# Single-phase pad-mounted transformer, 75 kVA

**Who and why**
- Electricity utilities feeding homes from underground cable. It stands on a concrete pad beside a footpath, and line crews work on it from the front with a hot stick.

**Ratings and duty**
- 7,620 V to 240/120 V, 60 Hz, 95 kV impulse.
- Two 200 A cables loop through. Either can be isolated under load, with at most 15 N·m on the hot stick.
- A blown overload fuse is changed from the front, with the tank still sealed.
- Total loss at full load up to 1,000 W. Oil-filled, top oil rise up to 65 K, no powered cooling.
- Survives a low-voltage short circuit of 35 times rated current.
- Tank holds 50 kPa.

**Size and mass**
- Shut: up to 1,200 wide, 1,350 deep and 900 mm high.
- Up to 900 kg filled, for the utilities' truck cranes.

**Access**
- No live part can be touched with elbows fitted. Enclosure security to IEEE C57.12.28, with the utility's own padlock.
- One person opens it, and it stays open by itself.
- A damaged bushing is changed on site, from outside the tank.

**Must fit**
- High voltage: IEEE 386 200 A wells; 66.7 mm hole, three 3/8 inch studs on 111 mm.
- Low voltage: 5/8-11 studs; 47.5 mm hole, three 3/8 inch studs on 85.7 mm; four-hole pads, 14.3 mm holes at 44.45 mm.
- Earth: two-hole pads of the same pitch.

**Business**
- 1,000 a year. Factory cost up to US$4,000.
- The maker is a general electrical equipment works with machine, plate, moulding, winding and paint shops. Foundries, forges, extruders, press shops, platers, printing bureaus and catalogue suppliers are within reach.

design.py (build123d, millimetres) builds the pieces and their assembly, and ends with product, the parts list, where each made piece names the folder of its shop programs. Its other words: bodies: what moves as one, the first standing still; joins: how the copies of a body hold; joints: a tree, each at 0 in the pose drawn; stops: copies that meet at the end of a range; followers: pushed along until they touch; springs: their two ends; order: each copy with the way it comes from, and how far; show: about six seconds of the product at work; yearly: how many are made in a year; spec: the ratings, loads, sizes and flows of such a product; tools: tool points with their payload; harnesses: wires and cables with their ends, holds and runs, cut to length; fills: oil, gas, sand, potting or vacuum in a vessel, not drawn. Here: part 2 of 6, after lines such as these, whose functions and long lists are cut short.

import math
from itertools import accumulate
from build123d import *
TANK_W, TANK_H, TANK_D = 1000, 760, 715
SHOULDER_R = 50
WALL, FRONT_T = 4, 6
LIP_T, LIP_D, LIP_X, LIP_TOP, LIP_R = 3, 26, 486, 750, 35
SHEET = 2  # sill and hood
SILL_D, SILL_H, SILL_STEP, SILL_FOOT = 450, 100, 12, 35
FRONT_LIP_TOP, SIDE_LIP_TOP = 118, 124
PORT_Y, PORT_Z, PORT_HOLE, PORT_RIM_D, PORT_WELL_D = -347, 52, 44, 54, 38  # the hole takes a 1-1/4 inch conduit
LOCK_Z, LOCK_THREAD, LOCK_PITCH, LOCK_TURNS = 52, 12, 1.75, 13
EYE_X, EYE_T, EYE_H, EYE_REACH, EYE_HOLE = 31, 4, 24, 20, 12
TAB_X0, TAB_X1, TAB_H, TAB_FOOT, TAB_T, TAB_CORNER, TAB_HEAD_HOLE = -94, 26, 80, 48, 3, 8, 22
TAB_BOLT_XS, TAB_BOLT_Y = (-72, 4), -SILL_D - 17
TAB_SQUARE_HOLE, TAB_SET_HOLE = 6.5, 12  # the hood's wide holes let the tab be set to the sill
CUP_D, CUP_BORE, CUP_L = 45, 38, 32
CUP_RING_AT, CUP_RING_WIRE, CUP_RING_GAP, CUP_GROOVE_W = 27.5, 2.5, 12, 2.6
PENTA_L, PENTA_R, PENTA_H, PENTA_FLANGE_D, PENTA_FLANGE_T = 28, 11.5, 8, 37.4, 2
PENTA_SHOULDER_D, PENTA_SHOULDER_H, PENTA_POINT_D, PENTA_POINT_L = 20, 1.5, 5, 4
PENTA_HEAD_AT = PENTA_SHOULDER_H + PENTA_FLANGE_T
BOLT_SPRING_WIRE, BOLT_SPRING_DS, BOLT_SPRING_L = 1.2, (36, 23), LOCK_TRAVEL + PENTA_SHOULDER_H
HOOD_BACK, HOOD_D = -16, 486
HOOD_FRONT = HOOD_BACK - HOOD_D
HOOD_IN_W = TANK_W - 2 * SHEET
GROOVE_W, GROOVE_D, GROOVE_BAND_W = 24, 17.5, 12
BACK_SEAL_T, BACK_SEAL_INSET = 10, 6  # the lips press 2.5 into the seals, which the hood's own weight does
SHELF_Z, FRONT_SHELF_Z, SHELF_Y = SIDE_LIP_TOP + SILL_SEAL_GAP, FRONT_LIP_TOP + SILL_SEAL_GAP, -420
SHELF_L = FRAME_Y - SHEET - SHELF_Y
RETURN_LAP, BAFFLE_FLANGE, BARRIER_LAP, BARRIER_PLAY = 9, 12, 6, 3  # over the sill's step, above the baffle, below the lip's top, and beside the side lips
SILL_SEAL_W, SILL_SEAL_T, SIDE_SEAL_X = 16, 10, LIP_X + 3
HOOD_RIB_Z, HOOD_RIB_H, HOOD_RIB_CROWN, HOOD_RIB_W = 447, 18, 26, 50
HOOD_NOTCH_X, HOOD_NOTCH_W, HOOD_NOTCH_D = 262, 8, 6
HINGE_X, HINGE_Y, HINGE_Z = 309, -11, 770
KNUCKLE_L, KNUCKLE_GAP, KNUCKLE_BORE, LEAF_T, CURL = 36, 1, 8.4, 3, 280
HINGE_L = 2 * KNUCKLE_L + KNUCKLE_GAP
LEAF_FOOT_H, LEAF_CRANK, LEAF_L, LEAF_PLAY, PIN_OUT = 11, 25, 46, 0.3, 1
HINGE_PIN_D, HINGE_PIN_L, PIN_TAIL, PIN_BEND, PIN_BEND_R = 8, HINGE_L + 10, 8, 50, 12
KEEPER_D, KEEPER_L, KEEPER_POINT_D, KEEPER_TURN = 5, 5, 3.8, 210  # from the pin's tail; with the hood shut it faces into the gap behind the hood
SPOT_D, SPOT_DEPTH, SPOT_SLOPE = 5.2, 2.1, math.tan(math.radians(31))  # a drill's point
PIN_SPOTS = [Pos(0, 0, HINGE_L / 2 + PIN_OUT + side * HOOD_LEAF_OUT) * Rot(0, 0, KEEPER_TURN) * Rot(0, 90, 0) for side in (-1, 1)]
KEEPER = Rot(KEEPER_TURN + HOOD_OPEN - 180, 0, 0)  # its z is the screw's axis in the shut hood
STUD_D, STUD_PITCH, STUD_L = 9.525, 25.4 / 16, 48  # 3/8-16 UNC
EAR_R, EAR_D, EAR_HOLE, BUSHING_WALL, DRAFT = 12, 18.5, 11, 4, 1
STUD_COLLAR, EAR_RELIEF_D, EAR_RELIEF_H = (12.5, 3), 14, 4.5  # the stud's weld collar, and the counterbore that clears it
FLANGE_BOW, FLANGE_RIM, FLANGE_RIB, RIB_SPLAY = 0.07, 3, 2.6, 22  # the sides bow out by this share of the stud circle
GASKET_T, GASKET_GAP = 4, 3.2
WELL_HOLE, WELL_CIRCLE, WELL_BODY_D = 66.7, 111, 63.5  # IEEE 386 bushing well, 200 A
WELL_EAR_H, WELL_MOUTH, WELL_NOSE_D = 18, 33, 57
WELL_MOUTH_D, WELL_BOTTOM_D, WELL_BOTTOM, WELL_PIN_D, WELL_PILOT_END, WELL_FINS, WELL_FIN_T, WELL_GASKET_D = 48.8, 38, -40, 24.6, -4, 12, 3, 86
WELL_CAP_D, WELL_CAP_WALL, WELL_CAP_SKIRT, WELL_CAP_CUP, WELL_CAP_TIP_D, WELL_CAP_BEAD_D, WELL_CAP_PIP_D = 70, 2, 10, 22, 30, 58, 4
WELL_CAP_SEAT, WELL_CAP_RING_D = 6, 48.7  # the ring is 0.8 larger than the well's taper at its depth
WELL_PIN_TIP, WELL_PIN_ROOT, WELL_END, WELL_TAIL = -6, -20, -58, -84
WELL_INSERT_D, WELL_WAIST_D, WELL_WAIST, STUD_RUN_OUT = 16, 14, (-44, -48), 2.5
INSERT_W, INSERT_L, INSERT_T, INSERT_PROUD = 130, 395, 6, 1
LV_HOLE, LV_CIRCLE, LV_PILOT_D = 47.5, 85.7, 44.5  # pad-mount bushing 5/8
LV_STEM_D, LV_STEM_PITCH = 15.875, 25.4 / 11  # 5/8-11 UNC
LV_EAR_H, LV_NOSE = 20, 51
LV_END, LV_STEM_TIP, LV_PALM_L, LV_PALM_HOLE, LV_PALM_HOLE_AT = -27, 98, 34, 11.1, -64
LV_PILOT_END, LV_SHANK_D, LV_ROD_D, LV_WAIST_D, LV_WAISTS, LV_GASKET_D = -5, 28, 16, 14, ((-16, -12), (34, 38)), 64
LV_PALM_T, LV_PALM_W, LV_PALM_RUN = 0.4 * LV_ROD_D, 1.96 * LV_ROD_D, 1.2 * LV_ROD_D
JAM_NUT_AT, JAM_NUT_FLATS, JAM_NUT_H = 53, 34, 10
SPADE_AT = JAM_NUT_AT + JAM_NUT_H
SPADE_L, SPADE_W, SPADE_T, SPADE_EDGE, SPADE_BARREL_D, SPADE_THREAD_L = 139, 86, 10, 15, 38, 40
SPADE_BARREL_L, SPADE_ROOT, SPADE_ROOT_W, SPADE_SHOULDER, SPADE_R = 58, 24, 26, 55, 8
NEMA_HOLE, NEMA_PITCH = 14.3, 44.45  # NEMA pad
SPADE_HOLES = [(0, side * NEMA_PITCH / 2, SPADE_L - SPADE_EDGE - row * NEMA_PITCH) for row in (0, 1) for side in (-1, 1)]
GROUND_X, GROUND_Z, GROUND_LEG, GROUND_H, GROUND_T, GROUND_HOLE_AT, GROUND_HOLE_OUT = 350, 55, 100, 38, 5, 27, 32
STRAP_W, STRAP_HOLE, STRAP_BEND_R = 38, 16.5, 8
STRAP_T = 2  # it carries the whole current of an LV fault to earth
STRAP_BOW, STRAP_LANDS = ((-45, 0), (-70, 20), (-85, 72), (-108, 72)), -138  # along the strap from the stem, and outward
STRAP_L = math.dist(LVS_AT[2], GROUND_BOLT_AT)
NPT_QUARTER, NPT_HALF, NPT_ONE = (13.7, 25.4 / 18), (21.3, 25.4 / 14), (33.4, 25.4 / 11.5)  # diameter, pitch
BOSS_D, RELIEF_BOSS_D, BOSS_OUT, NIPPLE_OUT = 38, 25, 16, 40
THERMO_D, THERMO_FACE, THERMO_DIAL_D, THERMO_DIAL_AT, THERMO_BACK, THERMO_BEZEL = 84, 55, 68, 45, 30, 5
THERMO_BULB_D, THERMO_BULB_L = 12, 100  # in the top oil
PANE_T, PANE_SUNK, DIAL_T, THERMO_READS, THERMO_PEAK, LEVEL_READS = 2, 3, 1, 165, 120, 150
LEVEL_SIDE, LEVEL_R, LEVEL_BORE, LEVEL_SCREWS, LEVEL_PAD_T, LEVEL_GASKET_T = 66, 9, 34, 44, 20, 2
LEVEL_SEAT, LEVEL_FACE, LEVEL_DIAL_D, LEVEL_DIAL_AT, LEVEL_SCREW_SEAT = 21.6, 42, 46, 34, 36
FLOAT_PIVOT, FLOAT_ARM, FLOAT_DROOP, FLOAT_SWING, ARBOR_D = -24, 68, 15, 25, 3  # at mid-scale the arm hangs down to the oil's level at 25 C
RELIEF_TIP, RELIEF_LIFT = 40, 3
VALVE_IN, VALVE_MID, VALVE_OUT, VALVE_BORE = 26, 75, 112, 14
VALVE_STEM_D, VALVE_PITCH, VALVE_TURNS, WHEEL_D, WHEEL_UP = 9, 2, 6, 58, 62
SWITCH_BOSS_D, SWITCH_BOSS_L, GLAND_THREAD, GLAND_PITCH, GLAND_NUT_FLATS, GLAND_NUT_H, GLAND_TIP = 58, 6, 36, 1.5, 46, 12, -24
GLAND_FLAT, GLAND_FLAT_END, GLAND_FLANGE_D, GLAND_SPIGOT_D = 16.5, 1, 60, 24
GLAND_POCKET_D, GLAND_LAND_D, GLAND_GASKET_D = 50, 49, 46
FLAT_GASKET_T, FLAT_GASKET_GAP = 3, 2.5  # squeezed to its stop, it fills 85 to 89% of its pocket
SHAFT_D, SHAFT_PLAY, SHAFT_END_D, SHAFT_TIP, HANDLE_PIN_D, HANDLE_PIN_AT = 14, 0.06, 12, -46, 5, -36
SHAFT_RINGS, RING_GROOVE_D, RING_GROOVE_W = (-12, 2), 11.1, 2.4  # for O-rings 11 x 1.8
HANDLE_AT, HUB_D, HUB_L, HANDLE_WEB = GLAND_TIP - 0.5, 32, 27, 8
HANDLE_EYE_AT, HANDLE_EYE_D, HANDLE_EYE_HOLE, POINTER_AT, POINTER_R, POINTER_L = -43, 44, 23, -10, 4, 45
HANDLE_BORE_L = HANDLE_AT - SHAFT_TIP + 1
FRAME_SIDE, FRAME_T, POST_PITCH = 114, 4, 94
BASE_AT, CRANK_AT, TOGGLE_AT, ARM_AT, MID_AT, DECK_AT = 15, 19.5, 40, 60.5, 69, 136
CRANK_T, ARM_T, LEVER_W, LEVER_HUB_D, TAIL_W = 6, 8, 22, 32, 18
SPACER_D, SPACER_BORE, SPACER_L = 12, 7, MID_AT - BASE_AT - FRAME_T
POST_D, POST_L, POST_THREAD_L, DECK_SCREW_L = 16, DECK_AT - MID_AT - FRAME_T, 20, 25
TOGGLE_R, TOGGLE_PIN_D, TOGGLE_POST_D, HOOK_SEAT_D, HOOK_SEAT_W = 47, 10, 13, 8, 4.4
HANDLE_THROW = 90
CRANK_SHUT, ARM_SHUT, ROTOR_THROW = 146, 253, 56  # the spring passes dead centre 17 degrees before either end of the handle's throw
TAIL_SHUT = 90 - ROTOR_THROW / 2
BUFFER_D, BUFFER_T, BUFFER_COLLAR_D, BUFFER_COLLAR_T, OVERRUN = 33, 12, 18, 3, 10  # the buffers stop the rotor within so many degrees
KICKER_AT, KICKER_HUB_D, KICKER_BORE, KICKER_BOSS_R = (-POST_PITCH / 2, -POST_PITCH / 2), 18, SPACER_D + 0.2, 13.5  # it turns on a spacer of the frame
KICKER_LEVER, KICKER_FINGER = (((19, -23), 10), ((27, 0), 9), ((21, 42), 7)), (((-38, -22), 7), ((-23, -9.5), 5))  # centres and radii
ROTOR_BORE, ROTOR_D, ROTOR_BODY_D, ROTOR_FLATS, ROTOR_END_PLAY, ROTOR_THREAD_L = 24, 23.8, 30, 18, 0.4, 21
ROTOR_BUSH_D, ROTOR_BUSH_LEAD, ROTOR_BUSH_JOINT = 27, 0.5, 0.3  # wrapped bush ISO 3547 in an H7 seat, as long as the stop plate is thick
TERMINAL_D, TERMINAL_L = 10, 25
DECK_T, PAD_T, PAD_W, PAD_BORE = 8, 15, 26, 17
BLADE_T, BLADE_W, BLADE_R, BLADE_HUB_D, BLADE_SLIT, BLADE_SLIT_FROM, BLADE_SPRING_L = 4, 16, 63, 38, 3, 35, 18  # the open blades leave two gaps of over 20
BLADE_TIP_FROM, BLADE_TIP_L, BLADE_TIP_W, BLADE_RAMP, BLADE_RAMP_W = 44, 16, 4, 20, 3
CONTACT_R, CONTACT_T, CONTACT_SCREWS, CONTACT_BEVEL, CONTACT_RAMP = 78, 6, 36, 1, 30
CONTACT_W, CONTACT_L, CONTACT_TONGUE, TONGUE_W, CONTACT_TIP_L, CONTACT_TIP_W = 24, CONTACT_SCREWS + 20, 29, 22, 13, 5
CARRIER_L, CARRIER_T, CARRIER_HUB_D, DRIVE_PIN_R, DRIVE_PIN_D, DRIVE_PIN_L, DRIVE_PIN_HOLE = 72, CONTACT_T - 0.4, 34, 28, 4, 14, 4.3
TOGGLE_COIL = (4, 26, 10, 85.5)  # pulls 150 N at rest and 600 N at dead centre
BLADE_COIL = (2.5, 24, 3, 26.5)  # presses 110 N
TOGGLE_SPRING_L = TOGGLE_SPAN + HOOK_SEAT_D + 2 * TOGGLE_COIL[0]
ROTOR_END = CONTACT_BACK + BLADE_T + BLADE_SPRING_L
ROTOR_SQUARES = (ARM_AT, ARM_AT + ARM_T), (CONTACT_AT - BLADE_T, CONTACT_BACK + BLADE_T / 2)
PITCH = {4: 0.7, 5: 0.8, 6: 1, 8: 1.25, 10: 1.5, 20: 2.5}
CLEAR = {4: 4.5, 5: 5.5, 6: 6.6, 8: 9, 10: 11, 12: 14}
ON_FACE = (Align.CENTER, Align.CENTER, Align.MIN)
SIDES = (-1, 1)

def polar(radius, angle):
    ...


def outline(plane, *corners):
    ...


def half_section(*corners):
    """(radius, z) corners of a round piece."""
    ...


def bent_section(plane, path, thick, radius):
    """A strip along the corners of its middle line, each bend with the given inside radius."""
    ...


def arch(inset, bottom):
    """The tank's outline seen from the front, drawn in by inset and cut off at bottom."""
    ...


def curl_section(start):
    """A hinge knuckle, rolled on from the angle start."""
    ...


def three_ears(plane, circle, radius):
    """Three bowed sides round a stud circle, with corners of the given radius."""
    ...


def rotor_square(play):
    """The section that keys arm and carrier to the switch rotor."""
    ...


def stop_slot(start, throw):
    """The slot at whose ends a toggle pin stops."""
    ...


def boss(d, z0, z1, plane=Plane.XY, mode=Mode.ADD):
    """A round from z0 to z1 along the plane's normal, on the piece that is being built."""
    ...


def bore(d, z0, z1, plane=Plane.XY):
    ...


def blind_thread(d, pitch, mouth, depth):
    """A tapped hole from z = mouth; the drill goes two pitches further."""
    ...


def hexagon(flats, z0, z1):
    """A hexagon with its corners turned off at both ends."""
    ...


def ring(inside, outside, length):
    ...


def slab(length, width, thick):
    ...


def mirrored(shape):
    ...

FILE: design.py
def make_guard_cup():
    """It recesses the bolt's head, to IEEE C57.12.28. The padlock's shackle goes through the sill's eye and the cup, so that it holds the hood and lies before the head"""
    with BuildPart() as cup:
        boss(CUP_D, 0, CUP_L)
        Hole(CUP_BORE / 2)
        bore(CUP_BORE + CUP_GROOVE_W, CUP_RING_AT - CUP_GROOVE_W / 2, CUP_RING_AT + CUP_GROOVE_W / 2)
        with Locations((0, 0, EYE_REACH - TAB_T)):
            bore(EYE_HOLE, -CUP_D, CUP_D, Plane.YZ)
    return cup.part


def make_penta_bolt():
    """Five-sided head to IEEE C57.12.28. Its flange is captive behind the cup's ring, and its point finds the lock plate, which is its only nut."""
    with BuildPart() as bolt:
        revolve(half_section((0, -PENTA_L), (PENTA_POINT_D / 2, -PENTA_L), (LOCK_THREAD / 2, PENTA_POINT_L - PENTA_L), (LOCK_THREAD / 2, 0), (0, 0)), Axis.Z)
        boss(PENTA_SHOULDER_D, 0, PENTA_SHOULDER_H)
        boss(PENTA_FLANGE_D, PENTA_SHOULDER_H, PENTA_HEAD_AT)
        with BuildSketch(Plane.XY.offset(PENTA_HEAD_AT)):
            RegularPolygon(PENTA_R, 5, rotation=90)
        extrude(amount=PENTA_H)
    return bolt.part


def make_bolt_spring():
    """It holds the freed bolt out of the sill's way; its coils nest flat round the bolt's shoulder"""
    foot, top = (d / 2 for d in BOLT_SPRING_DS)
    with BuildPart() as spring:
        revolve(half_section((foot - BOLT_SPRING_WIRE, 0), (foot, 0), (top, BOLT_SPRING_L), (top - BOLT_SPRING_WIRE, BOLT_SPRING_L)), Axis.Z)
    return spring.part


def make_cup_ring():
    with BuildPart() as piece:
        with BuildSketch(Plane.XZ):
            with Locations((CUP_BORE / 2, 0)):
                Circle(CUP_RING_WIRE / 2)
        revolve(axis=Axis.Z, revolution_arc=360 - math.degrees(2 * CUP_RING_GAP / CUP_BORE))
    return piece.part


def make_port_grommet():
    rim, hole, well = PORT_RIM_D / 2, PORT_HOLE / 2, PORT_WELL_D / 2
    with BuildPart() as grommet:
        revolve(half_section((0, -4), (0, -6), (hole + 2, -6), (hole + 3, -SHEET), (hole, -SHEET), (hole, 0), (rim, 0), (rim, 5), (well, 5), (well, -4)), Axis.Z)
        fillet(grommet.edges().filter_by(GeomType.CIRCLE).group_by(Axis.Z)[-1], 3.5)
    return grommet.part


# ======================================================================== Hood and hinges

def make_hood_wrap():
    x, top = (TANK_W - SHEET) / 2, TANK_H - SILL_H - SHEET / 2
    with BuildPart() as wrap:
        extrude(bent_section(Plane.XZ, [(-x, 0), (-x, top), (x, top), (x, 0)], SHEET, SHOULDER_R - SHEET), HOOD_D)
        with BuildSketch(Plane.XY.offset(top)):
            with GridLocations(2 * HOOD_NOTCH_X, 0, 2, 1):
                SlotOverall(2 * HOOD_NOTCH_D, HOOD_NOTCH_W, rotation=90)
        extrude(amount=SHEET, both=True, mode=Mode.SUBTRACT)  # the hinges are set by these notches
    return wrap.part


def make_hood_front():
    """It overhangs the sill; the return under it is the grip for lifting, and lies on the sill's step."""
    half, bend = SHEET / 2, 3 * SHEET
    reach = RETURN_LAP - SILL_D - HOOD_FRONT
    with BuildPart() as front:
        extrude(Plane.XZ * Pos(0, -SILL_H) * arch(SHEET, SILL_H + bend), -SHEET)
        extrude(bent_section(Plane.YZ, [(half, bend), (half, half), (reach, half)], SHEET, SHEET), HOOD_IN_W / 2, both=True)
        with Locations(*[(x, TAB_BOLT_Y - HOOD_FRONT) for x in TAB_BOLT_XS]):
            bore(TAB_SET_HOLE, 0, SHEET)
    return front.part


def make_hood_stiffener():
    half, crown, leg, brim = SHEET / 2, HOOD_RIB_H - SHEET / 2, (HOOD_RIB_CROWN - SHEET) / 2, HOOD_RIB_W / 2
    with BuildPart() as hat:
        extrude(bent_section(Plane.YZ, [(half, -brim), (half, -leg), (crown, -leg), (crown, leg), (half, leg), (half, brim)], SHEET, SHEET), HOOD_IN_W / 2 - 3, both=True)
    return hat.part


def make_groove_floor():
    bottom = SIDE_LIP_TOP + 2
    with BuildPart() as floor:
        extrude(arch(SHEET, bottom), SHEET)
        extrude(arch(GROOVE_W + SHEET, bottom), SHEET, mode=Mode.SUBTRACT)
    return floor.part


def make_groove_band():
    inset, bottom = GROOVE_W + SHEET / 2, SILL_H + SHEET
    x, top = TANK_W / 2 - inset, TANK_H - inset
    with BuildPart() as band:
        extrude(bent_section(Plane.XY, [(-x, bottom), (-x, top), (x, top), (x, bottom)], SHEET, SHOULDER_R - GROOVE_W - SHEET), -GROOVE_BAND_W)
    return band.part


def make_hood_seal():
    bottom = SIDE_LIP_TOP - 2
    with BuildPart() as seal:
        extrude(arch(BACK_SEAL_INSET, bottom), -BACK_SEAL_T)
        extrude(arch(GROOVE_W, bottom), -BACK_SEAL_T, mode=Mode.SUBTRACT)
    return seal.part


def make_side_baffle_right():
    """With the hood's wall it makes the groove for the sill's lip; the taper clears the front lip as the hood swings."""
    leg, drop = -GROOVE_W + SHEET / 2, SILL_H + SHEET - SHELF_Z
    with BuildPart() as baffle:
        extrude(bent_section(Plane.XZ, [(0, SHEET / 2), (leg, SHEET / 2), (leg, drop)], SHEET, SHEET), -SHELF_L)
        extrude(outline(Plane.YZ, (0, -6), (0, drop), (56, drop)), -GROOVE_W, mode=Mode.SUBTRACT)
    return baffle.part


def make_side_baffle_left():
    return mirrored(make_side_baffle_right())


def make_front_baffle():
    edge = SHELF_Y - HOOD_FRONT - 1.5 * SHEET
    with BuildPart() as baffle:
        extrude(bent_section(Plane.YZ, [(0, SHEET / 2), (edge, SHEET / 2), (edge, BAFFLE_FLANGE)], SHEET, SHEET), HOOD_IN_W / 2, both=True)
    return baffle.part


def make_front_barrier():
    """It hangs behind the sill's front lip, as deep as the hood's swing lets it, and turns a wire down; its ears reach under the side baffles"""
    foot = FRONT_LIP_TOP - BARRIER_LAP
    with BuildPart() as barrier:
        with BuildSketch():
            with Locations((0, foot)):
                Rectangle(HOOD_IN_W - 2 * GROOVE_W - 1, FRONT_SHELF_Z + BAFFLE_FLANGE - foot, align=(Align.CENTER, Align.MIN))
                Rectangle(2 * (LIP_X - BARRIER_PLAY), SIDE_LIP_TOP - foot, align=(Align.CENTER, Align.MIN))
        extrude(amount=-SHEET)
    return barrier.part


def make_front_seal():
    return slab(2 * LIP_X - 1, SILL_SEAL_W, SILL_SEAL_T)


def make_side_seal():
    return slab(SILL_SEAL_W, SHELF_L - SHEET, SILL_SEAL_T)


def make_tank_leaf_right():
    middle, foot = (KNUCKLE_BORE + LEAF_T) / 2, LIP_TOP - HINGE_Z
    with BuildPart() as leaf:
        extrude(Pos(-HINGE_L / 2, 0) * curl_section(0), KNUCKLE_L)
        with Locations((-HINGE_L / 2, middle, foot)):
            Box(KNUCKLE_L, LEAF_T, -foot, align=(Align.MIN, Align.CENTER, Align.MIN))
            Box(HINGE_L, LEAF_T, LEAF_FOOT_H, align=(Align.MIN, Align.CENTER, Align.MIN))
    return leaf.part


def make_tank_leaf_left():
    return mirrored(make_tank_leaf_right())


def hood_leaf_blank():
    flat = TANK_H + LEAF_T / 2 - HINGE_Z
    y, z = polar((KNUCKLE_BORE + LEAF_T) / 2, LEAF_CRANK - 90)
    with BuildPart() as leaf:
        extrude(bent_section(Plane.YZ, [(-LEAF_L, flat), (y - (z - flat) / math.tan(math.radians(LEAF_CRANK)), flat), (y, z)], LEAF_T, LEAF_T + 1), KNUCKLE_L / 2, both=True)
        extrude(curl_section(LEAF_CRANK - 90), KNUCKLE_L / 2, both=True)
    return leaf.part


def make_hood_leaf():
    blank = hood_leaf_blank()
    with BuildPart() as leaf:
        add(blank)
        bore(KEEPER_D, 0, KNUCKLE_BORE, Plane(KEEPER))
    return leaf.part


def make_hinge_pin():
    """Its bent tail is its head. A set screw in the hood's knuckle keeps it, and is reached only with the hood open; it has a spot for either hinge"""
    apex, r = HINGE_PIN_D / 2 - SPOT_DEPTH, SPOT_D / 2
    with BuildPart() as spot:
        revolve(half_section((0, apex), (r, apex + SPOT_SLOPE * r), (r, HINGE_PIN_D), (0, HINGE_PIN_D)), Axis.Z)
    with BuildPart() as pin:
        with BuildLine(Plane.XZ):
            Line((0, HINGE_PIN_L), (0, 0))
            bend = JernArc((0, 0), (0, -1), PIN_BEND_R, PIN_BEND)
            PolarLine(bend @ 1, PIN_TAIL, PIN_BEND - 90)
        with BuildSketch(Plane.XY.offset(HINGE_PIN_L)):
            Circle(HINGE_PIN_D / 2)
        sweep()
        chamfer(pin.faces().filter_by(GeomType.PLANE).edges(), 0.5)
        with Locations(*PIN_SPOTS):
            add(spot.part, mode=Mode.SUBTRACT)
    return pin.part


# ======================================================================== Bushings

def drafted(d, z0, z1, mode=Mode.ADD):
    """A moulded round, d across at z0, that narrows toward z1."""
    lean = abs(z1 - z0) * math.tan(math.radians(DRAFT))
    with Locations((0, 0, min(z0, z1))):
        Cone(*(d / 2, d / 2 - lean)[::1 if z1 > z0 else -1], abs(z1 - z0), align=ON_FACE, mode=mode)


def ribbed_flange(circle, height, hub_r, rib_top):
    """The three-eared flange of a bushing: floor, rim, ribs, and ears that stand on the wall as the gasket's hard stop."""
    floor, half = GASKET_GAP + BUSHING_WALL, FLANGE_RIB / 2
    lean = (rib_top - floor) * math.tan(math.radians(DRAFT / 2))
    to_side = (0.25 + FLANGE_BOW) * circle + EAR_R
    to_ear = circle / 2 - EAR_D / 2 + 1.5
    ribs = []
    for reach in (to_side, to_ear):
        with BuildPart() as rib:
            extrude(outline(Plane.YZ.offset(hub_r), (-half, floor), (half, floor), (half - lean, rib_top), (lean - half, rib_top)), reach - hub_r)
            extrude(outline(Plane.XZ, (hub_r, floor), (reach, floor), (reach, height - 3), (hub_r, rib_top)), FLANGE_RIB, both=True, mode=Mode.INTERSECT)
        ribs.append(rib.part)
    with BuildPart() as flange:
        extrude(three_ears(Plane.XY.offset(GASKET_GAP), circle, EAR_R), height - 1 - GASKET_GAP, taper=DRAFT)
        extrude(three_ears(Plane((0, 0, height), (-1, 0, 0), (0, 0, -1)), circle - 4 * FLANGE_RIM, EAR_R), height - floor, taper=DRAFT, mode=Mode.SUBTRACT)
        with PolarLocations(circle / 2, 3, -90):
            drafted(EAR_D, GASKET_GAP, height)
            drafted(EAR_D, GASKET_GAP, 0)
        for start, shape in ((90 - RIB_SPLAY, ribs[0]), (90 + RIB_SPLAY, ribs[0]), (-90, ribs[1])):
            with PolarLocations(0, 3, start):
                add(shape)
    return flange.part


def ear_holes(circle, height):
    """Cored from both sides; the pins meet at the floor of the counterbore."""
    waist, relief, slope = EAR_HOLE / 2, EAR_RELIEF_D / 2, math.tan(math.radians(DRAFT))
    with BuildPart() as pin:
        revolve(half_section((0, 0), (relief + EAR_RELIEF_H * slope, 0), (relief, EAR_RELIEF_H), (waist, EAR_RELIEF_H), (waist + (height - EAR_RELIEF_H) * slope, height), (0, height)), Axis.Z)
    return [ear * pin.part for ear in PolarLocations(circle / 2, 3, -90)]


def make_bushing_well():
    """IEEE 386 well, 200 A: it takes a load-break insert."""
    mouth_r, bottom_r, pin_r, body_r, nose_r = WELL_MOUTH_D / 2, WELL_BOTTOM_D / 2, WELL_PIN_D / 2, WELL_BODY_D / 2, WELL_NOSE_D / 2
    floor, under = GASKET_GAP + BUSHING_WALL, WELL_BOTTOM - BUSHING_WALL
    flange = ribbed_flange(WELL_CIRCLE, WELL_EAR_H, nose_r - 1, WELL_EAR_H + 4)
    hollows = [make_well_stud(), *ear_holes(WELL_CIRCLE, WELL_EAR_H)]
    with BuildPart() as fin:
        with BuildSketch(Plane((bottom_r + 1, 0, WELL_PILOT_END), (1, 0, 0), (0, 0, -1))):
            Rectangle(body_r - bottom_r - 1.5, WELL_FIN_T, align=(Align.MIN, Align.CENTER))
        extrude(amount=WELL_PILOT_END - WELL_BOTTOM, taper=DRAFT)
    with BuildPart() as well:
        add(flange)
        revolve(half_section((0, WELL_MOUTH), (nose_r - 0.5, WELL_MOUTH), (nose_r, floor), (body_r, GASKET_GAP), (body_r - 0.2, WELL_PILOT_END), (nose_r - 2.5, WELL_PILOT_END),
                             (bottom_r + BUSHING_WALL, under), (pin_r, under), (pin_r - 0.5, WELL_END + 1), (0, WELL_END + 1)), Axis.Z)
        with PolarLocations(0, WELL_FINS):
            add(fin.part)
        revolve(half_section((0, WELL_MOUTH), (mouth_r, WELL_MOUTH), (bottom_r, WELL_BOTTOM), (pin_r, WELL_BOTTOM), (pin_r - 0.5, WELL_PIN_ROOT - 1), (0, WELL_PIN_ROOT - 1)), Axis.Z, mode=Mode.SUBTRACT)
        add(hollows, mode=Mode.SUBTRACT)
    return well.part


def make_well_stud():
    """3/8-16 at both ends; a waist and a knurl key it in the resin"""
    waist = ring(WELL_WAIST_D, WELL_INSERT_D, WELL_WAIST[0] - WELL_WAIST[1])
    with BuildPart() as stud:
        boss(STUD_D, WELL_TAIL, WELL_PIN_TIP)
        chamfer(stud.edges().filter_by(GeomType.CIRCLE), 1.2)
        boss(WELL_INSERT_D, WELL_END, WELL_PIN_ROOT)
        with Locations((0, 0, WELL_WAIST[1])):
            add(waist, mode=Mode.SUBTRACT)
    return stud.part


def make_well_gasket():
    return ring(WELL_BODY_D, WELL_GASKET_D, GASKET_T)


def make_well_cap():
    """Keeps the well clean until the insert goes in; its cup is pushed into the mouth, and grips with the ring at its shoulder."""
    wall, rim, bead, cup_r = WELL_CAP_WALL, WELL_CAP_D / 2, WELL_CAP_BEAD_D / 2, WELL_CAP_RING_D / 2 + 0.1
    skirt, cup, seat, tip_r, pip = -WELL_CAP_SKIRT, -WELL_CAP_CUP, -WELL_CAP_SEAT, WELL_CAP_TIP_D / 2, WELL_CAP_PIP_D / 2
    with BuildPart() as cap:
        with BuildSketch(Plane.XZ) as section:
            Polygon((0, cup), (tip_r, cup), (WELL_CAP_RING_D / 2, seat), (cup_r, 0), (rim - wall, 0), (rim - wall + 0.5, skirt), (rim + 0.5, skirt), (rim, wall + 0.5), (bead + 0.8, wall + 0.5), (bead, wall),
                    (cup_r - wall - 0.5, wall), (cup_r - wall - 0.8, seat + 0.8), (tip_r - 1, cup + wall), (pip, cup + wall), (pip - 0.5, -4), (0, -4), align=None)
            fillet(section.vertices().filter_by(lambda corner: corner.Y > 1 and corner.X not in (bead, bead + 0.8)), 2.5)
            fillet(section.vertices().filter_by(lambda corner: corner.X > 0 and (corner.Y < skirt or abs(corner.Y) < 0.01)), 0.6)
        revolve(axis=Axis.Z)
    return cap.part


def make_lv_bushing():
    floor = GASKET_GAP + BUSHING_WALL
    hub_r, pilot_r, shank_r = LV_ROD_D / 2 + 3.5, LV_PILOT_D / 2, LV_SHANK_D / 2
    flange = ribbed_flange(LV_CIRCLE, LV_EAR_H, hub_r - 1, LV_NOSE - 8)
    hollows = [make_lv_stem(), *ear_holes(LV_CIRCLE, LV_EAR_H)]
    with BuildPart() as bushing:
        add(flange)
        revolve(half_section((0, LV_NOSE), (hub_r, LV_NOSE), (hub_r + 0.6, floor), (pilot_r, floor), (pilot_r, GASKET_GAP), (pilot_r - 0.2, LV_PILOT_END), (shank_r, LV_PILOT_END - 0.5),
                             (shank_r - 1, LV_END + 0.2), (0, LV_END)), Axis.Z)
        add(hollows, mode=Mode.SUBTRACT)
    return bushing.part


def make_lv_stem():
    """5/8-11 outside; two waists and a knurl key it in the resin, and the end under oil is pressed to a palm"""
    root = LV_PALM_HOLE_AT + LV_PALM_L / 2
    waists = [Pos(0, 0, start) * ring(LV_WAIST_D, LV_ROD_D, end - start) for start, end in LV_WAISTS]
    with BuildPart() as stem:
        boss(LV_STEM_D, LV_NOSE + 1, LV_STEM_TIP)
        chamfer(stem.edges().sort_by(Axis.Z)[-1], 1.5)
        boss(LV_ROD_D, root + LV_PALM_RUN, LV_NOSE + 1)
        add(waists, mode=Mode.SUBTRACT)
        with BuildSketch(Plane.XY.offset(root)) as palm:
            Rectangle(LV_PALM_T, LV_PALM_W)
        with BuildSketch(Plane.XY.offset(root + LV_PALM_RUN)):
            Circle(LV_ROD_D / 2)
        loft()
        extrude(palm.sketch, -LV_PALM_L)
        with Locations((0, 0, LV_PALM_HOLE_AT)):
            bore(LV_PALM_HOLE, -LV_PALM_T, LV_PALM_T, Plane.YZ)
    return stem.part


def make_lv_gasket():
    return ring(LV_PILOT_D, LV_GASKET_D, GASKET_T)


def make_jam_nut():
    blank = hexagon(JAM_NUT_FLATS, 0, JAM_NUT_H)
    with BuildPart() as nut:
        add(blank)
        Hole(LV_STEM_D / 2)
    return nut.part


def spade_forging():
    root, side = SPADE_ROOT_W / 2, SPADE_W / 2
    with BuildSketch(Plane.YZ) as shape:
        Polygon((-root, SPADE_ROOT), (root, SPADE_ROOT), (side, SPADE_SHOULDER), (side, SPADE_L), (-side, SPADE_L), (-side, SPADE_SHOULDER), align=None)
        fillet(shape.vertices().filter_by_position(Axis.Y, SPADE_SHOULDER, SPADE_L), SPADE_R)
    web = both_halves(shape.sketch, SPADE_T, 3)
    with BuildPart() as barrel:
        boss(SPADE_BARREL_D, 0, SPADE_BARREL_L)
        fillet(barrel.edges().sort_by(Axis.Z)[-1], SPADE_BARREL_D / 2 - 3)
    with BuildPart() as forging:
        add(web)
        palm = fillet(forging.faces().filter_by(Plane.YZ).edges(), 1.5)
        add(barrel.part)
        fillet(new_edges(barrel.part, palm, combined=forging.part), 2.5)
    return forging.part


def make_spade():
    """NEMA four-hole pad that screws on the stem."""
    forging = spade_forging()
    with BuildPart() as spade:
        add(forging)
        with Locations(*SPADE_HOLES):
            bore(NEMA_HOLE, -SPADE_T, SPADE_T, Plane.YZ)
        blind_thread(LV_STEM_D, LV_STEM_PITCH, 0, SPADE_THREAD_L)
    return spade.part


def make_ground_strap():
    """From the neutral's stem to the ground bracket; the bow lets it be taken off."""
    foot = GROUND_LEG - SPADE_AT - INSERT_PROUD
    path = [(STRAP_W / 2, 0), *STRAP_BOW, (STRAP_LANDS, foot), (-STRAP_L - STRAP_W / 2, foot)]
    with BuildPart() as strap:
        extrude(bent_section(Plane.YZ, [(y, z + STRAP_T / 2) for y, z in path], STRAP_T, STRAP_BEND_R), STRAP_W / 2, both=True)
        ends = strap.edges().filter_by(Axis.Z).group_by(Axis.Y)
        fillet(ends[0] + ends[-1], 16)
        Hole(STRAP_HOLE / 2)
        with Locations((0, -STRAP_L)):
            Hole(CLEAR[12] / 2)
    return strap.part


# ======================================================================== Gauges and valves, as sold

def make_fill_plug():
    head = hexagon(24, BOSS_OUT + 6, BOSS_OUT + 18)
    with BuildPart() as plug:
        boss(NPT_HALF[0], 3, BOSS_OUT + 3)
        chamfer(plug.edges().sort_by(Axis.Z)[0], 1.2)
        boss(34, BOSS_OUT + 3, BOSS_OUT + 7)
        add(head)
    return plug.part


def make_thermometer_case():
    r, seat = THERMO_D / 2, THERMO_DIAL_D / 2
    bezel = THERMO_FACE - THERMO_BEZEL
    neck = hexagon(30, BOSS_OUT + 1, THERMO_BACK)
    with BuildPart() as case:
        revolve(half_section((0, THERMO_BACK), (BOSS_D / 2, THERMO_BACK), (seat + 3, THERMO_DIAL_AT - 4), (seat + 3, bezel), (r, bezel), (r, THERMO_FACE - 2), (r - 3, THERMO_FACE),
                             (seat, THERMO_FACE), (seat, THERMO_DIAL_AT), (0, THERMO_DIAL_AT)), Axis.Z)
        add(neck)
        boss(NPT_HALF[0], 2, BOSS_OUT + 1)
        boss(THERMO_BULB_D, -THERMO_BULB_L, 2)
        bore(ARBOR_D, THERMO_DIAL_AT - 5, THERMO_DIAL_AT)
    return case.part


def dial(d, start, sweep_angle, ticks):
    with BuildPart() as face:
        boss(d, 0, DIAL_T)
        Hole(ARBOR_D / 2 + 0.5)
        with BuildSketch(Plane.XY.offset(DIAL_T)):
            with PolarLocations(0.4 * d, ticks, start, sweep_angle, endpoint=True):
                Rectangle(d / 9, 1)
        extrude(amount=-0.4, mode=Mode.SUBTRACT)
    return face.part


def pointer(length):
    with BuildPart() as hand:
        boss(length / 3, 0, 3)
        boss(ARBOR_D, -5, 0)
        extrude(outline(Plane.XY.offset(1.5), (-length / 3, -2.5), (length, -0.5), (length, 0.5), (-length / 3, 2.5)), 1)
    return hand.part


def pane(d):
    with BuildPart() as window:
        boss(d, 0, PANE_T)
    return window.part


def make_thermometer_dial():
    return dial(THERMO_DIAL_D, -30, 240, 13)


def make_thermometer_pointer():
    return pointer(26)


def make_thermometer_window():
    return ring(ARBOR_D, THERMO_DIAL_D, PANE_T)


def make_drag_pointer():
    """It stays at the highest temperature reached, until it is turned back by its knob."""
    length, thick = 24, 1
    with BuildPart() as hand:
        extrude(outline(Plane.XY.offset(-thick - 0.5), (-length / 2, -3), (length, -0.5), (length, 0.5), (-length / 2, 3)), thick)
        boss(ARBOR_D, -thick, PANE_T)
        boss(8, PANE_T, PANE_T + 4)
        chamfer(hand.edges().sort_by(Axis.Z)[-1], 1)
    return hand.part


def make_level_gasket():
    with BuildPart() as gasket:
        with BuildSketch():
            RectangleRounded(LEVEL_SIDE, LEVEL_SIDE, LEVEL_R)
            Circle(LEVEL_BORE / 2, mode=Mode.SUBTRACT)
            with GridLocations(LEVEL_SCREWS, LEVEL_SCREWS, 2, 2):
                Circle(CLEAR[5] / 2, mode=Mode.SUBTRACT)
        extrude(amount=LEVEL_GASKET_T)
    return gasket.part


def make_level_case():
    fork = Plane(Pos(0, 0, FLOAT_PIVOT) * Rot(-FLOAT_DROOP, 0, 0) * Plane.YZ.location)
    apex = 2 / math.sin(math.radians(FLOAT_SWING))  # the fork's cheeks stop the float's arm
    spread = 30 * math.tan(math.radians(FLOAT_SWING))
    with BuildPart() as case:
        with BuildSketch(Plane.XY.offset(LEVEL_SEAT)):
            RectangleRounded(LEVEL_SIDE, LEVEL_SIDE, LEVEL_R)
        extrude(amount=LEVEL_FACE - LEVEL_SEAT)
        fillet(case.edges().group_by(Axis.Z)[-1], 1.5)
        boss(LEVEL_DIAL_D + 6, LEVEL_FACE, LEVEL_FACE + 1.5)
        bore(LEVEL_DIAL_D, LEVEL_DIAL_AT, LEVEL_FACE + 1.5)
        bore(ARBOR_D, LEVEL_DIAL_AT - 5, LEVEL_DIAL_AT)
        with GridLocations(LEVEL_SCREWS, LEVEL_SCREWS, 2, 2):
            bore(CLEAR[5], LEVEL_SEAT, LEVEL_FACE)
            bore(9.5, LEVEL_SCREW_SEAT, LEVEL_FACE)
        boss(26, FLOAT_PIVOT - 10, LEVEL_SEAT)  # holds the magnet coupling
        extrude(outline(fork, (0, apex), (-spread, apex - 30), (spread, apex - 30)), 4, both=True, mode=Mode.SUBTRACT)
        with Locations((0, 0, FLOAT_PIVOT)):
            bore(9, -4, 4, Plane.YZ)
            bore(3.1, -13, 13, Plane.YZ)
    return case.part


def make_level_float():
    reach, drop = polar(FLOAT_ARM, FLOAT_DROOP)
    with BuildPart() as arm:
        with Locations((0, -drop, -reach)):
            boss(28, -22, 22)
        fillet(arm.edges().filter_by(GeomType.CIRCLE), 8)
        boss(4, -FLOAT_ARM, 0, Plane(Rot(-FLOAT_DROOP, 0, 0)))
        boss(8, -3.8, 3.8, Plane.YZ)
        boss(3, -11, 11, Plane.YZ)
    return arm.part


def make_level_dial():
    return dial(LEVEL_DIAL_D, LEVEL_READS - 60, 120, 5)


def make_level_pointer():
    return pointer(18)


def make_level_window():
    return pane(LEVEL_DIAL_D)


def make_relief_body():
    grip = hexagon(25, BOSS_OUT + 1, BOSS_OUT + 10)
    with BuildPart() as body:
        boss(20, BOSS_OUT + 10, RELIEF_TIP)
        chamfer(body.edges().sort_by(Axis.Z)[-1], 2)
        add(grip)
        boss(NPT_QUARTER[0], 4, BOSS_OUT + 1)
        bore(7, 4, BOSS_OUT + 12)
        bore(13, BOSS_OUT + 12, BOSS_OUT + 15 + RELIEF_LIFT)
        bore(4.1, BOSS_OUT, RELIEF_TIP)
        with Locations((0, 0, BOSS_OUT + 15)):
            bore(4, 0, 12, Plane.XZ)  # vent, downward
    return body.part


def make_relief_poppet():
    ring_r = 13
    with BuildPart() as poppet:
        boss(11, BOSS_OUT + 12, BOSS_OUT + 15)
        boss(4, BOSS_OUT + 15, RELIEF_TIP + 1)
        boss(7, RELIEF_TIP + 1, RELIEF_TIP + 7)
        with Locations(Pos(0, 0, RELIEF_TIP + 4) * Rot(0, 50, 0) * Rot(0, 0, 12) * Pos(-ring_r, 0)):
            Torus(ring_r, 1.2)
    return poppet.part

def make_drain_body():
    """1 inch valve with a sampler on the outlet side."""
    upright = Plane((0, 0, VALVE_MID), (1, 0, 0), (0, 1, 0))
    sampler = Plane((0, -3, VALVE_OUT - 19), (0, 1, 0), (1, 0, 0))
    hexagons = [hexagon(40, VALVE_IN, VALVE_IN + 20), hexagon(40, VALVE_OUT - 20, VALVE_OUT), upright * hexagon(30, 24, 32), upright * hexagon(20, 40, 52), sampler * hexagon(22, 24, 34), sampler * hexagon(18, 42, 50)]
    with BuildPart() as body:
        boss(34, VALVE_IN + 10, VALVE_OUT - 10)
        with Locations((0, 0, VALVE_MID)):
            Sphere(22)
        boss(28, 0, 25, upright)
        boss(18, 25, 41, upright)
        boss(17, 0, 43, sampler)
        boss(10, 43, 57, sampler)
        add(hexagons)
        with Locations((42, -19, VALVE_OUT - 19)):
            Torus(12, 1)  # the sampler cap's tether
        bore(VALVE_BORE, VALVE_IN, VALVE_OUT)
        bore(NPT_ONE[0], VALVE_IN, NIPPLE_OUT + 2)
        bore(NPT_ONE[0], VALVE_OUT - 12, VALVE_OUT)
        bore(VALVE_BORE + 4, -8, 8 + VALVE_PITCH * VALVE_TURNS, upright)
        bore(VALVE_STEM_D, 0, 52, upright)
    return body.part


def make_drain_wheel():
    """Handwheel, rising stem and gate."""
    spokes, lobe_r = 8, 7
    with BuildPart() as wheel:
        with BuildSketch(Plane.XY.offset(WHEEL_UP)):
            Circle(WHEEL_D / 2 - lobe_r)
            with PolarLocations(WHEEL_D / 2 - lobe_r, spokes):
                Circle(lobe_r)
            with PolarLocations(WHEEL_D / 2 - 11, spokes):
                SlotOverall(15, lobe_r, mode=Mode.SUBTRACT)
        extrude(amount=5)
        boss(14, WHEEL_UP - 4, WHEEL_UP + 6)
        boss(VALVE_BORE + 3.9, -8, 8)
        boss(VALVE_STEM_D, 8, WHEEL_UP + 10)
    return wheel.part


def make_drain_plug():
    with BuildPart() as plug:
        boss(NPT_ONE[0], -10, 4)
        with BuildSketch(Plane.XY.offset(4)):
            RectangleRounded(23, 23, 2)
        extrude(amount=16)
    return plug.part


# ======================================================================== Load-break switch

def both_halves(sketch, thick, draft):
    """A web that is drafted away from the parting plane on both sides."""
    with BuildPart() as web:
        extrude(sketch, thick / 2, both=True, taper=draft)
    return web.part


def switch_handle_casting():
    side, back = HANDLE_EYE_D / 2, POINTER_AT + POINTER_R
    with BuildSketch(Plane.XZ) as shape:
        Polygon((-side, back), (-side, HANDLE_EYE_AT), (side, HANDLE_EYE_AT), (side, POINTER_AT - 4 * POINTER_R), (POINTER_L + 3 * POINTER_R, back), align=None)
        fillet(shape.vertices().filter_by_position(Axis.Y, HANDLE_EYE_AT + 1, 0), POINTER_R)
        with Locations((0, HANDLE_EYE_AT)):
            Circle(side)
            Circle(HANDLE_EYE_HOLE / 2, mode=Mode.SUBTRACT)
    web = both_halves(shape.sketch, HANDLE_WEB, 3)
    with BuildPart() as hub:
        boss(HUB_D, -HUB_L, 0, Plane.XY.rotated((0, 0, 90)))
        fillet(hub.edges().sort_by(Axis.Z)[0], HUB_D / 2 - 5)
    with BuildPart() as casting:
        add(web)
        rounded_web = fillet(casting.faces().filter_by(Plane.XZ).edges(), 2)
        add(hub.part)
        fillet(new_edges(hub.part, rounded_web, combined=casting.part), 1.5)
    return casting.part


def make_switch_handle():
    """Hot-stick eye and pointer."""
    casting = switch_handle_casting()
    with BuildPart() as handle:
        add(casting)
        bore(SHAFT_D, -HANDLE_BORE_L, 0)
        bore(SHAFT_D - 0.25, -HANDLE_BORE_L - 0.5, 0)
        chamfer(handle.edges().group_by(Axis.Z)[-1].sort_by(SortBy.LENGTH)[0], 0.5)
        with Locations((0, 0, HANDLE_PIN_AT - HANDLE_AT)):
            bore(HANDLE_PIN_D, -HUB_D, HUB_D, Plane.XZ)
    return handle.part


def make_gland_nut():
    blank = hexagon(GLAND_NUT_FLATS, 0, GLAND_NUT_H)
    with BuildPart() as nut:
        add(blank)
        Hole(GLAND_THREAD / 2)
    return nut.part


def make_switch_gland():
    """Its flange comes home on bare metal behind the front plate: that sets the gasket's squeeze, carries the switch and earths it."""
    with BuildPart() as gland:
        boss(GLAND_THREAD, GLAND_TIP, FLAT_GASKET_GAP)
        boss(GLAND_LAND_D, FLAT_GASKET_GAP, FRONT_T)
        boss(GLAND_FLANGE_D, FRONT_T, BASE_AT)
        boss(GLAND_SPIGOT_D, BASE_AT, CRANK_AT)
        bore(SHAFT_D, GLAND_TIP, CRANK_AT)
        ends = gland.edges().filter_by(GeomType.CIRCLE).group_by(Axis.Z)
        chamfer([*ends[0], ends[-1].sort_by(SortBy.RADIUS)[0]], 1)
        with Locations((GLAND_FLAT, 0, GLAND_TIP)):
            Box(5, GLAND_THREAD, GLAND_FLAT_END - GLAND_TIP, align=(Align.MIN, Align.CENTER, Align.MIN), mode=Mode.SUBTRACT)  # keys it in the boss
    return gland.part


def make_gland_gasket():
    return ring(GLAND_THREAD, GLAND_GASKET_D, FLAT_GASKET_T)


def switch_plate(hole, slot):
    with BuildPart() as plate:
        with BuildSketch():
            RectangleRounded(FRAME_SIDE, FRAME_SIDE, (FRAME_SIDE - POST_PITCH) / 2)
            Circle(hole / 2, mode=Mode.SUBTRACT)
            add(slot, mode=Mode.SUBTRACT)
            with GridLocations(POST_PITCH, POST_PITCH, 2, 2):
                Circle(CLEAR[6] / 2, mode=Mode.SUBTRACT)
        extrude(amount=FRAME_T)
    return plate.part


def make_switch_base():
    return switch_plate(GLAND_SPIGOT_D + 0.2, stop_slot(CRANK_SHUT - HANDLE_THROW, HANDLE_THROW))


def make_switch_stop_plate():
    """Its slot backs the buffers up"""
    return switch_plate(ROTOR_BUSH_D, stop_slot(ARM_SHUT - OVERRUN, ROTOR_THROW + 2 * OVERRUN))


def make_wrapped_bush():
    """Lined with PTFE, it takes the toggle spring's pull on the rotor; the arm and the rotor's shoulder keep it in the stop plate"""
    with BuildPart() as bush:
        boss(ROTOR_BUSH_D, 0, FRAME_T)
        chamfer(bush.edges().filter_by(GeomType.CIRCLE), ROTOR_BUSH_LEAD, ROTOR_BUSH_LEAD * math.tan(math.radians(20)), reference=bush.faces().filter_by(GeomType.CYLINDER)[0])
        Hole(ROTOR_BORE / 2)
        with Locations((0, -ROTOR_BUSH_D / 2)):
            Box(ROTOR_BUSH_JOINT, ROTOR_BUSH_D, FRAME_T, align=ON_FACE, mode=Mode.SUBTRACT)  # the joint lies away from the pull
    return bush.part


def make_switch_shaft():
    groove = ring(RING_GROOVE_D, SHAFT_D, RING_GROOVE_W)
    with BuildPart() as shaft:
        boss(SHAFT_D - SHAFT_PLAY, SHAFT_TIP, CRANK_AT)
        chamfer(shaft.edges().sort_by(Axis.Z)[0], 1)
        boss(SHAFT_END_D, CRANK_AT, CRANK_AT + CRANK_T)
        chamfer(shaft.edges().sort_by(Axis.Z)[-1], 2)  # for the weld to the crank
        with Locations(*[(0, 0, z - RING_GROOVE_W / 2) for z in SHAFT_RINGS]):
            add(groove, mode=Mode.SUBTRACT)
        with Locations((0, 0, HANDLE_PIN_AT)):
            bore(HANDLE_PIN_D, -SHAFT_D, SHAFT_D, Plane.XZ)
    return shaft.part


def toggle_lever(angle, key, thick, *tails):
    with BuildPart() as lever:
        with BuildSketch():
            for turn, width in ((angle, LEVER_W), *tails):
                with Locations(polar(TOGGLE_R / 2, turn)):
                    SlotCenterToCenter(TOGGLE_R, width, rotation=turn)
            Circle(LEVER_HUB_D / 2)
            add(key, mode=Mode.SUBTRACT)
            with Locations(polar(TOGGLE_R, angle)):
                Circle(TOGGLE_PIN_D / 2 + 0.1, mode=Mode.SUBTRACT)
        extrude(amount=thick)
    return lever.part


def make_switch_crank():
    with BuildSketch() as seat:
        Circle(SHAFT_END_D / 2 + 0.1)
    return toggle_lever(CRANK_SHUT, seat.sketch, CRANK_T)


def make_toggle_arm():
    """Its tail strikes a buffer at each end of the throw"""
    return toggle_lever(ARM_SHUT, rotor_square(0.2), ARM_T, (TAIL_SHUT, TAIL_W))


def kicker_plate(*rounds):
    """A lever on the kicker's hub, with straight flanks from each round to the next."""
    rounds = [(Vector(centre), radius) for centre, radius in ((KICKER_AT, KICKER_BOSS_R), *rounds)]
    with BuildPart() as lever:
        with BuildSketch():
            for centre, radius in rounds:
                with Locations(centre):
                    Circle(radius)
            for (a, a_r), (b, b_r) in zip(rounds, rounds[1:]):
                splay = math.degrees(math.acos((a_r - b_r) / (b - a).length))
                right, left = ((b - a).normalized().rotate(Axis.Z, side * splay) for side in SIDES)
                Polygon(a + right * a_r, b + right * b_r, b + left * b_r, a + left * a_r, align=None)
            with Locations(KICKER_AT):
                Circle(KICKER_HUB_D / 2 + 0.1, mode=Mode.SUBTRACT)
        extrude(amount=FRAME_T)
    return lever.part


def make_kicker_lever():
    """The crank meets its tip 60 degrees into the handle's opening throw, and the finger meets the arm as the spring comes to dead centre"""
    return kicker_plate(*KICKER_LEVER)


def make_kicker_finger():
    """It drives the toggle arm on, so that the handle can't reach its open stop unless the blades have broken free"""
    return kicker_plate(*KICKER_FINGER)


def make_kicker_hub():
    return ring(KICKER_BORE, KICKER_HUB_D, ARM_AT + ARM_T - CRANK_AT)


def spring_post(shoulder, tail):
    """The spring hooks into the groove; the shoulder stands on the lever, and the tail runs in the stop slot."""
    head = 6
    groove = ring(HOOK_SEAT_D, TOGGLE_POST_D, HOOK_SEAT_W)
    with BuildPart() as pin:
        boss(TOGGLE_PIN_D, tail, shoulder)
        boss(TOGGLE_POST_D, shoulder, head)
        ends = pin.edges().filter_by(GeomType.CIRCLE).sort_by(Axis.Z)
        chamfer([ends[0], ends[-1]], 0.5)
        with Locations((0, 0, -HOOK_SEAT_W / 2)):
            add(groove, mode=Mode.SUBTRACT)
    return pin.part


def make_crank_pin():
    return spring_post(CRANK_AT + CRANK_T - TOGGLE_AT, BASE_AT - TOGGLE_AT)


def make_toggle_pin():
    return spring_post(TOGGLE_AT - ARM_AT, TOGGLE_AT - MID_AT - FRAME_T)


def coil(spring, length):
    wire, outside = spring[:2]
    return ring(outside - 2 * wire, outside, length)


def make_toggle_spring():
    """An extension spring; its hooks lie in the grooves of the toggle pins."""
    wire, outside = TOGGLE_COIL[:2]
    hook_l = outside - 2 * wire
    body = coil(TOGGLE_COIL, TOGGLE_SPRING_L - 2 * hook_l)
    with BuildPart() as spring:
        with Locations((0, 0, hook_l)):
            add(body)
        with Locations((0, 0, outside / 2), (0, 0, TOGGLE_SPRING_L - outside / 2)):
            Torus((outside - wire) / 2, wire / 2, rotation=(90, 0, 0))
    return spring.part


def make_switch_spacer():
    return ring(SPACER_BORE, SPACER_D, SPACER_L)


def make_buffer_spacer():
    """Its collar keeps the buffer in the arm's plane"""
    seat = SPACER_L - BUFFER_T
    with BuildPart() as spacer:
        boss(SPACER_D, 0, SPACER_L)
        boss(BUFFER_COLLAR_D, seat - BUFFER_COLLAR_T, seat)
        Hole(SPACER_BORE / 2)
    return spacer.part


def make_switch_buffer():
    """Nitrile, 90 Shore A"""
    return ring(SPACER_D, BUFFER_D, BUFFER_T)


def make_switch_post():
    with BuildPart() as post:
        boss(POST_D, 0, POST_L)
        chamfer(post.edges().filter_by(GeomType.CIRCLE), 0.5)
        blind_thread(6, PITCH[6], 0, POST_THREAD_L)
        blind_thread(8, PITCH[8], POST_L, -POST_THREAD_L)
    return post.part


def make_switch_deck():
    with BuildPart() as deck:
        with BuildSketch() as shape:
            Rectangle(2 * CONTACT_R + PAD_W, FRAME_SIDE + 4)
            chamfer(shape.vertices(), 24)
            Circle(ROTOR_BORE / 2, mode=Mode.SUBTRACT)
            with GridLocations(2 * CONTACT_R, 0, 2, 1):
                Circle(PAD_BORE / 2, mode=Mode.SUBTRACT)  # a key holds the terminal bolt through it
            for screw, pitches in ((8, (POST_PITCH, POST_PITCH)), (6, (2 * CONTACT_R, CONTACT_SCREWS))):
                with GridLocations(*pitches, 2, 2):
                    Circle(CLEAR[screw] / 2, mode=Mode.SUBTRACT)
        extrude(amount=DECK_T)
    return deck.part


def make_switch_rotor():
    nose = ARM_AT + 0.4  # short of the arm's face, so that the screw clamps the arm
    with BuildPart() as rotor:
        boss(ROTOR_D, nose, ROTOR_SQUARES[1][1])
        boss(ROTOR_FLATS - 0.2, ROTOR_SQUARES[1][1], ROTOR_END)  # guides the blade spring
        ends = rotor.edges().filter_by(GeomType.CIRCLE).sort_by(Axis.Z)
        chamfer([ends[0], ends[-1]], 0.5)
        boss(ROTOR_BODY_D, MID_AT + FRAME_T + ROTOR_END_PLAY, DECK_AT - ROTOR_END_PLAY)
        for start, stop in ROTOR_SQUARES:
            with BuildSketch(Plane.XY.offset(start)):
                Circle(ROTOR_BODY_D / 2)
                Rectangle(ROTOR_FLATS, ROTOR_FLATS, mode=Mode.SUBTRACT)
            extrude(amount=stop - start, mode=Mode.SUBTRACT)
        blind_thread(8, PITCH[8], nose, ROTOR_THREAD_L)
        blind_thread(8, PITCH[8], ROTOR_END, -ROTOR_THREAD_L)
    return rotor.part


def make_switch_blade():
    """Two of them pinch the fixed contacts and break at both ends. They float on the carrier's pins; each end is slit into two fingers, which share a fault's current"""
    seat = rotor_square(0.8)
    with BuildPart() as blade:
        with BuildSketch():
            RectangleRounded(2 * BLADE_R, BLADE_W, BLADE_R - BLADE_TIP_FROM - BLADE_TIP_L)
            Circle(BLADE_HUB_D / 2)
            add(seat, mode=Mode.SUBTRACT)
            with GridLocations(2 * DRIVE_PIN_R, 0, 2, 1):
                Circle(DRIVE_PIN_HOLE / 2, mode=Mode.SUBTRACT)
            with GridLocations(2 * BLADE_R, 0, 2, 1):
                SlotOverall(2 * (BLADE_R - BLADE_SLIT_FROM), BLADE_SLIT, mode=Mode.SUBTRACT)
        extrude(amount=BLADE_T)
    return blade.part


def make_blade_tip():
    """It meets the contact first and leaves it last, so that the arc burns on tungsten; the blade rides up on its ramp"""
    rise = BLADE_RAMP_W * math.tan(math.radians(BLADE_RAMP))
    with BuildPart() as tip:
        extrude(outline(Plane.YZ, (0, 0), (0, BLADE_T), (-BLADE_TIP_W, BLADE_T), (-BLADE_TIP_W, rise), (BLADE_RAMP_W - BLADE_TIP_W, 0)), BLADE_TIP_L / 2, both=True)
    return tip.part


def blade_carrier_blank(thick):
    key = rotor_square(0.2)
    with BuildPart() as blank:
        with BuildSketch():
            SlotOverall(CARRIER_L, BLADE_W)
            Circle(CARRIER_HUB_D / 2)
            add(key, mode=Mode.SUBTRACT)
        extrude(amount=thick)
    return blank.part


def make_blade_carrier():
    """Keyed to the rotor, it drives the blades by two pins and keeps them apart when they are open"""
    blank = blade_carrier_blank(CARRIER_T)
    with BuildPart() as carrier:
        add(blank)
        with GridLocations(2 * DRIVE_PIN_R, 0, 2, 1):
            Hole(DRIVE_PIN_D / 2)
    return carrier.part


def make_blade_spring():
    return coil(BLADE_COIL, BLADE_SPRING_L)


def contact_plate():
    with BuildPart() as plate:
        with BuildSketch() as shape:
            Rectangle(CONTACT_W, CONTACT_L)
            with Locations((0, CONTACT_TIP_W / 2)):
                Rectangle(CONTACT_TONGUE, TONGUE_W + CONTACT_TIP_W, align=(Align.MAX, Align.CENTER))
            fillet(shape.vertices(), 3.5)
        extrude(amount=CONTACT_T)
    return plate.part


def tipped_contact():
    """Bevelled all round: the blades ride up on the tongue, and no live edge is sharp."""
    plate = contact_plate()
    with BuildPart() as contact:
        add(plate)
        for side in (0, -1):
            face = contact.faces().sort_by(Axis.Z)[side]
            chamfer(face.edges(), CONTACT_BEVEL / math.tan(math.radians(CONTACT_RAMP)), CONTACT_BEVEL, reference=face)
        Hole(TERMINAL_D / 2)
        with GridLocations(0, CONTACT_SCREWS, 1, 2):
            Hole(6 / 2)
    return contact.part


def tongue_corner(contact, mode):
    """The corner of the tongue that the blades leave last, cut off or kept."""
    with BuildPart() as piece:
        add(contact)
        with Locations((CONTACT_TIP_L - CONTACT_TONGUE, TONGUE_W / 2)):
            Box(CONTACT_TONGUE, TONGUE_W, CONTACT_T, align=(Align.MAX, Align.MIN, Align.MIN), mode=mode)
    return piece.part


def make_fixed_contact():
    """Its tongue is so wide that a finger of each blade still lies on it when the toggle spring takes over from the hand"""
    return tongue_corner(tipped_contact(), Mode.SUBTRACT)


def make_contact_tip():
    return tongue_corner(tipped_contact(), Mode.INTERSECT)
